**Kick-off: SK40 pull stud with coolant hole**

Machine shops with through-spindle coolant need a pull stud for their SK40 tool holders. It stays in the holder's small end, and the spindle's gripper pulls on it. We plan 20,000 a year. It is a mid-priced wear part: cost matters, but a broken stud drops a spinning tool.

**Holder (DIN 69871).** The end collar is 23 mm across. Behind it lie a 17 H7 counterbore, 8 mm deep with a chamfered mouth, and an M16 x 2, 6H hole usable to 32 mm from the end face.

**Gripper (DIN 69872, form A).** From the holder's end face:
- pulling face at 15 degrees, outer edge at 20 ±0.1 mm
- head end at 26 ±0.1 mm
- head 19 mm and neck 14 mm across, each within 0.05 mm

The drawbar also knocks on the head's end to free the taper.

**Loads.** The drawbar pulls with up to 15 kN at every tool change. The stud must take 2.5 times that once without yielding. Users fit it with a 19 mm spanner at no more than 50 Nm, because more swells the holder's taper.

**Coolant.** Water-based, up to 70 bar. The drawbar's tube seals on the flat end of the head, round a 7 mm port. At 30 litres a minute the stud may lose 3 bar at most. No coolant may creep past it onto the taper.

**Duty.** It turns with the spindle at up to 15,000 rpm, among coolant and fine swarf. It should last three years of normal tool changes without the gripper denting it.

Processes and suppliers are open.

# The design

All heights are measured from the face that seats on the holder. The head side is positive.

**1. What the loads ask for**

There are three load cases.
- Fitting: 50 Nm. With a torque factor of 0.2, the preload is 50 / (0.2 x 0.016) = 15.6 kN. With oil and a factor of 0.13 it is 24 kN.
- Service: 15 kN of pull on top of that preload.
- Proof: 2.5 x 15 = 37.5 kN.

The gripper and holder fix most of the outline. What is left to choose is the bore, the seal, the drive for the spanner, the transitions, and a steel that is hard at the head and tough at the thread.

**2. A bore between pressure loss and strength**

A straight 7 mm bore matches the tube's port. At 30 l/min the speed is 500,000 mm³/s / 38.5 mm² = 13 m/s, a dynamic pressure of 0.84 bar. Allowing 1.7 times that for entry, friction and exit, the loss is about 1.4 bar.

- A 5 mm bore would run at 25 m/s and lose about 5.5 bar, which is over the limit.
- A 9 mm bore would leave 69 mm² in the 13 mm thread relief. The proof load would then give 543 MPa, too close to the core's yield.

**3. Centring on a pilot, not on the thread**

A thread with working clearance can sit off centre and take the head with it. A pilot of 16.975 mm, in the middle of f7, runs in the 17 H7 counterbore with 0.025 to 0.043 mm of play. It is 7 mm long, so it stays clear of the counterbore's 8 mm floor.

The corner between pilot and seating face must be ground on both sides. An undercut 16.5 mm across gives the wheel's corner room. Its R0.5 fillet still stands slightly proud at the counterbore's edge, so the holder needs a mouth chamfer of at least 0.3 mm.

**4. Keeping coolant off the taper**

- A ring in the seating face is the first idea. Between the chamfered counterbore (17.6 mm) and the spanner flats (18.9 mm) only 0.65 mm of face is left, too little for a groove.
- Sealant on the thread depends on the fitter and must be renewed each time.
- An O-ring in the pilot seals radially and needs no extra length, so I choose that.

The ring is a stock 14 x 1.5 mm in NBR, which suits water-based coolant. It sits on a 14.6 mm floor, stretched 4%. The gap to the counterbore is 1.2 mm, so the 1.5 mm cord is squeezed 20%, or about 18% once stretching has thinned it. The groove is 2.2 mm wide, so the ring has room to spread. Its floor corners are R0.5 because the preload passes through this section. Its lips are broken 0.1 mm so that they don't cut the ring.

**5. Two flats instead of a hexagon**

The 23 mm flange matches the holder's collar. Two opposite flats, 18.9 mm across, take the 19 mm spanner and keep the stud symmetrical for 15,000 rpm. They leave about 113 mm² of seat, which 24 kN loads to 212 MPa. A hexagon of the same width would leave about 66 mm² and 364 MPa, and need four more cuts.

The flats run right through the flange and pass almost 1 mm outside the pilot. A 45 degree cone with an R1 fillet backs the flange and leads into the neck.

**6. The path of the pull**

| Section | Area | At 37.5 kN |
|---|---|---|
| Neck, 14 mm | 115 mm² | 325 MPa |
| Seal groove, 14.6 mm | 129 mm² | 291 MPa |
| Thread relief, 13 mm | 94 mm² | 398 MPa |

The relief is the weakest section. In service, adding the full 15 kN to an oiled preload of 24 kN gives 39 kN / 94 mm² = 415 MPa. If all 50 Nm also twisted the relief, its shear would be 127 MPa and the combined stress about 470 MPa. I take the core's yield as at least 590 MPa.

A fitted stud meets the proof load with its preload on. The seat unloads as the pull rises, so the two don't simply add. Even if half of the 37.5 kN came on top of 24 kN, the relief would see 43 kN / 94 mm² = about 455 MPa, or 505 MPa with the shear from tightening.

The relief's corners are R0.8 and the fillet under the head is R1. The relief and the nose are both 13 mm, below the thread's 13.4 mm root, so the threading tool enters and leaves in air. The plain nose also finds the hole before the first thread does.

The thread has its full crest over 11.9 mm, almost six pitches. At 37.5 kN its shear is about 100 MPa, averaged over that length.

**7. Hard head, tough thread**

Between its rounded edges the pulling face has about 78 mm², seen along the axis. The pull loads it to 192 MPa if contact is complete, and to more where there are gaps between the fingers. It needs a hard skin.
- Steel hardened right through to 58 HRC would make the thread roots brittle.
- Steel tempered to 40 HRC throughout would leave the pulling face easier to dent.

Case-hardening steel 16MnCr5 gives both. Head, neck, flats and seating face are carburized 0.7 mm deep and tempered to about 58 HRC. Thread, relief and seal groove are stopped off and stay at core hardness. The case ends in the middle of the pilot's wider land, 1 mm from both groove and undercut. That plain section is 188 mm², twice the relief's.

**8. Making 20,000 a year**

A forged blank would save steel: 54 mm of 25 mm bar weighs 208 g and the stud 68 g. But every working face would still be turned, so the dies buy little. I turn from bar.

1. Turn the outline, drill, groove and cut the thread in one chucking, then part off. The thread is M16 x 2, 6g, with a 15.85 mm crest and an R0.29 root.
2. Hold the pilot; face the head to length and countersink it.
3. Mill both flats in one set-up.
4. Tumble while the steel is soft, so that hard heads don't bruise threads.
5. Stop off, carburize, quench and temper.
6. Black-oxide. The layer is about a micron thick and needs no allowance.
7. Grind pilot, seating face, neck, pulling face and head between centres, using the 60 degree countersinks. At 0.1 mm a side, 0.6 mm of case remains. The wheel runs out at the neck's root, below 9.3 mm, so the root is turned to 14 mm before hardening. Left at the 14.2 mm that the rest of the neck has before grinding, it would miss the gripper's 14.05 mm limit by 0.15 mm.
8. Oil, since the ground faces have lost their black.

Only the O-ring is bought.

**9. Assembly**

1. Wash and demagnetize the stud; blow out the bore.
2. Gauge thread, pilot and head position.
3. Put a sleeve over the thread.
4. Slide the oiled O-ring from the nose over the sleeve and the narrow land into its groove.
5. Check that the ring isn't twisted; oil, and pack with the fitting instructions: oil on thread and seating face, then no more than 50 Nm.

**10. Check against the brief**

| Target | Verdict |
|---|---|
| Gripper sizes | Met in nominal size for head (19 mm), neck (14 mm), pulling face (15 degrees at 20 mm) and end (26 mm). The neck's root isn't ground, so its growth in the quench has to be measured and allowed for in the turned size. Tolerances to be gauged |
| Holder | Met: 23 mm flange, 17 f7 pilot, M16 x 2, tip at 28 mm of 32, given a mouth chamfer of at least 0.3 mm |
| 15 kN at every tool change | No yield by calculation: about 470 MPa; fatigue to be tested |
| 37.5 kN once | Met by calculation: 398 MPa in the relief from the pull alone, about 505 MPa with preload and tightening; to be confirmed by test |
| 19 mm spanner, 50 Nm | Spanner met: 18.9 mm flats; stress included above; the taper's swelling with oiled threads to be gauged |
| 3 bar loss at 30 l/min | About 1.4 bar by calculation; to be tested |
| 70 bar, dry taper | To be tested |
| 15,000 rpm | Flats opposite and equal; balance to be tested |
| Three years without dents | To be tested |
| Coolant and fine swarf | Not shown: the ground faces are bare steel, and coolant can wash their oil off. Rust and wear to be tested; if they rust, they need a lasting finish |
| Knocks on the head's end | The end is flat and case-hardened; to be tested |
| Mid price, 20,000 a year | Not costed; cycle times and quotes at this volume are needed before release |

Trade-offs and open points:
- At 50 Nm dry, the 15.6 kN preload is only just above the pull. Coolant at 70 bar behind the O-ring pushes outwards with up to 7 MPa x 227 mm² = 1.6 kN, which can use up that margin: 15 + 1.6 = 16.6 kN. The seat can then open and leave the thread to carry each pull alone, and a broken stud drops the tool. The taper forbids more torque, so the fitting instructions call for oil on thread and seating face, which gives 24 kN. The higher preload may itself swell the taper, so the taper is to be gauged after an oiled fitting at 50 Nm. Dry threads would need 77 Nm to reach it. If the 50 Nm limit was set dry, the oiled torque must drop to about 32 Nm, which brings back 15.6 kN and a seat that can open; the stud's fatigue strength must then be worked out for that case. The buyer has yet to say which holds. Both the oiled torque factor and whether the seat stays closed are to be tested.
- Stopping off adds a step, and its edge must land within a 2 mm band.
- The countersink leaves a flat sealing ring from 8.5 to 16.7 mm on the head's end. The coolant tube must seat within it. Its sealing diameters are still to be asked of the buyer; if it seats further in, the countersink must shrink.
- The holder's mouth chamfer must be confirmed as 0.3 mm or more.

design.py (build123d, millimetres) builds the pieces and their assembly, and ends with product, the parts list, where each made piece names the folder of its shop programs. Its other words: order: each copy with the way it comes from, and how far; part_of: the larger machine; yearly: how many are made in a year; spec: the ratings, loads, sizes and flows of such a product.

FILE: design.py
"""SK40 pull stud, DIN 69872 form A, with a coolant bore and an O-ring in its pilot."""
from math import ceil, cos, radians, tan

from build123d import *


# The stud's axis is z: 0 is the seating face, and the head lies toward +z.
TIP_Z, END_Z = -28, 26

# Head and neck: DIN 69872 size 40, for the spindle's gripper
HEAD_D, NECK_D = 19, 14
PULL_Z, PULL_ANGLE = 20, 15          # pulling face, at the head's rim
LEAD_L, LEAD_ANGLE = 2, 30           # lead-in for the gripper's fingers
NECK_FILLET, HEAD_EDGE = 1, 0.4
ROOT_Z = 9.3                         # below this the neck is turned to size, as the grinding wheel runs out here

# Flange: seats on the small end of a DIN 69871 SK40 holder; flats for a 19 mm wrench
FLANGE_D, FLANGE_L, FLATS = 23, 3.5, 18.9
FLANGE_CHAMFER, FLANGE_EDGE = 0.5, 1
CONE_ANGLE, CONE_FILLET = 45, 1

# Pilot: 17 f7, for the holder's 17 H7 counterbore
COUNTERBORE_D, PILOT_PLAY = 17, 0.025
PILOT_D = COUNTERBORE_D - PILOT_PLAY
PILOT_L, PILOT_CHAMFER = 7, 0.3
UNDERCUT_D, UNDERCUT_L = 16.5, 1.2   # room for the corner of the wheel that grinds pilot and seat
UNDERCUT_FILLET = 0.5
RAMP = 30                            # slope into the undercut

# Seal: O-ring 14 x 1.5, squeezed 20% in the counterbore
RING_BORE, CORD = 14, 1.5
GROOVE_Z, GROOVE_W, GROOVE_EDGE = -4.3, 2.2, 0.1
GROOVE_D, GROOVE_FILLET = 14.6, 0.5  # the groove's floor, well rounded as it carries the preload

# Thread: ISO metric M16 x 2 6g, right hand, for the holder's tapped hole
THREAD_D, PITCH, THREAD_ANGLE = 16, 2, 60
THREAD_PLAY = 0.15                   # off crest, flanks and root alike: well inside 6g, with room to grow in the quench
CREST_D = THREAD_D - THREAD_PLAY
VEE = PITCH * cos(radians(THREAD_ANGLE / 2))        # height of the ISO profile's sharp triangle
THREAD_DEPTH, THREAD_FILLET = VEE * 17 / 24, VEE / 6
MINOR_D = CREST_D - 2 * THREAD_DEPTH
THREAD_FROM, THREAD_TO, RUN_ANGLE = -25.2, -10.5, 45
RELIEF_D, RELIEF_FILLET = 13, 0.8
NOSE_D, NOSE_CHAMFER, NOSE_EDGE = 13, 1.2, 1

# Coolant bore; its countersinks are the centres for grinding
BORE_D = 7                           # one diameter from end to end
SINK_D, SINK_ANGLE = 8.5, 60


def slope(angle):
    return tan(radians(angle))


def outline():
    """The outside from tip to head, as corners (radius, z, fillet)."""
    nose, crest, relief, pilot, undercut, flange, neck, head = (
        d / 2 for d in (NOSE_D, CREST_D, RELIEF_D, PILOT_D, UNDERCUT_D, FLANGE_D, NECK_D, HEAD_D))
    return {
        "tip": (nose - NOSE_CHAMFER, TIP_Z, 0),
        "nose": (nose, TIP_Z + NOSE_CHAMFER, NOSE_EDGE),
        "nose end": (nose, THREAD_FROM, 0),
        "thread": (crest, THREAD_FROM + (crest - nose) / slope(RUN_ANGLE), 0),
        "thread end": (crest, THREAD_TO - (crest - relief) / slope(RUN_ANGLE), 0),
        "relief": (relief, THREAD_TO, RELIEF_FILLET),
        "relief end": (relief, -PILOT_L, RELIEF_FILLET),
        "pilot face": (pilot - PILOT_CHAMFER, -PILOT_L, 0),
        "pilot": (pilot, -PILOT_L + PILOT_CHAMFER, 0),
        "pilot end": (pilot, -UNDERCUT_L, 0),
        "undercut": (undercut, -UNDERCUT_L + (pilot - undercut) / slope(RAMP), UNDERCUT_FILLET),
        "undercut end": (undercut, 0, UNDERCUT_FILLET),
        "seat": (flange - FLANGE_CHAMFER, 0, 0),
        "rim": (flange, FLANGE_CHAMFER, 0),
        "rim end": (flange, FLANGE_L, FLANGE_EDGE),
        "neck": (neck, FLANGE_L + (flange - neck) / slope(CONE_ANGLE), CONE_FILLET),
        "neck end": (neck, PULL_Z - (head - neck) * slope(PULL_ANGLE), NECK_FILLET),
        "head": (head, PULL_Z, HEAD_EDGE),
        "head end": (head, END_Z - LEAD_L, 0),
        "end": (head - LEAD_L * slope(LEAD_ANGLE), END_Z, 0),
    }


def thread_turn():
    """One turn of the thread's groove with its rounded root, from z = 0."""
    apex = MINOR_D / 2 - THREAD_FILLET
    half = (THREAD_D / 2 - apex) * slope(THREAD_ANGLE / 2)
    with BuildPart() as turn:
        with BuildLine() as path:
            Helix(PITCH, PITCH, MINOR_D / 2)
        with BuildSketch(Plane.XZ) as vee:
            Polygon((apex, 0), (THREAD_D / 2, -half), (THREAD_D / 2, half), align=None)
            fillet(vee.vertices().sort_by(Axis.X)[0], THREAD_FILLET)
        sweep(path=path.line, is_frenet=True)
    return turn.part


def make_stud():
    corners = outline().values()
    groove_turn = thread_turn()
    with BuildPart() as stud:
        # Turned body
        with BuildSketch(Plane.XZ) as section:
            Polygon((0, TIP_Z), *[(r, z) for r, z, _ in corners], (0, END_Z), align=None)
            for r, z, radius in corners:
                if radius:
                    fillet(section.vertices().sort_by_distance((r, z))[0], radius)
        revolve(axis=Axis.Z)
        # Seal groove, with a rounded floor and broken lips
        with BuildSketch(Plane.XZ):
            with Locations((GROOVE_D / 2, GROOVE_Z)):
                RectangleRounded(2 * CORD, GROOVE_W, GROOVE_FILLET, align=(Align.MIN, Align.CENTER))
        revolve(axis=Axis.Z, mode=Mode.SUBTRACT)
        chamfer(stud.edges(Select.LAST).filter_by(GeomType.CIRCLE).group_by(SortBy.RADIUS)[-1], GROOVE_EDGE)
        # Coolant bore, countersunk at both ends
        with Locations(Plane.XY.offset(END_Z), -Plane.XY.offset(TIP_Z)):
            CounterSinkHole(BORE_D / 2, SINK_D / 2, counter_sink_angle=SINK_ANGLE)
        # Wrench flats
        with PolarLocations(FLATS / 2, 2):
            Box(FLANGE_D - FLATS, FLANGE_D, 2 * ROOT_Z, align=(Align.MIN, Align.CENTER, Align.CENTER), mode=Mode.SUBTRACT)
        # Thread, from the nose into the relief
        turns = range(-1, ceil((THREAD_TO - THREAD_FROM) / PITCH))
        with Locations([(0, 0, THREAD_FROM + n * PITCH) for n in turns]):
            add(groove_turn, mode=Mode.SUBTRACT)
    return stud.part


def make_o_ring():
    """As fitted: stretched onto the groove's floor."""
    with BuildPart() as ring:
        Torus((GROOVE_D + CORD) / 2, CORD / 2)      # the stretch thins the cord by 2%
    return ring.part


AXIS_H = HEAD_D / 2

if __name__ == "__main__":
    lying = Location((0, 0, AXIS_H), (0, 90, 0))
    assembly = Compound(children=[
        lying * make_stud(),  # Stud-1
        lying * Pos(0, 0, GROOVE_Z) * make_o_ring(),  # O-ring-1
    ])

product = {
    "name": "SK40 pull stud with coolant bore",
    "yearly": 20000,
    "part_of": "SK40 tool holder",
    "pieces": {
        "Stud": {"folder": "stud", "material": "case-hardening steel 16MnCr5", "finish": "blackened steel"},
        "O-ring": {"bought": f"ORING {RING_BORE}x{CORD}", "material": "rubber NBR", "finish": "black rubber"},
    },
    # The ring is stretched over a sleeve on the thread and drops into its groove
    "order": [{"put": ["Stud-1"]}, {"put": ["O-ring-1"], "from": [-1, 0, 0], "travel": -TIP_Z}],
    "spec": {
        "size": [END_Z - TIP_Z, FLANGE_D, HEAD_D],
        "grams": 68,
        "mates": [["Stud-1", "SK40 pull stud"], ["Stud-1", f"M{THREAD_D}"]],
        # The drawbar pulls all round the pulling face, on top of the preload from 50 Nm
        "loads": [{"on": "Stud-1", "newtons": 15000, "way": [1, 0, 0], "at": [PULL_Z, 0, AXIS_H]},
                  {"in": "Stud-1", "bar": 70}],
        "flows": [{"of": "coolant", "bar": 70, "bore": BORE_D, "in": [END_Z - 2, 0, AXIS_H], "out": [TIP_Z + 2, 0, AXIS_H]}],
    },
}
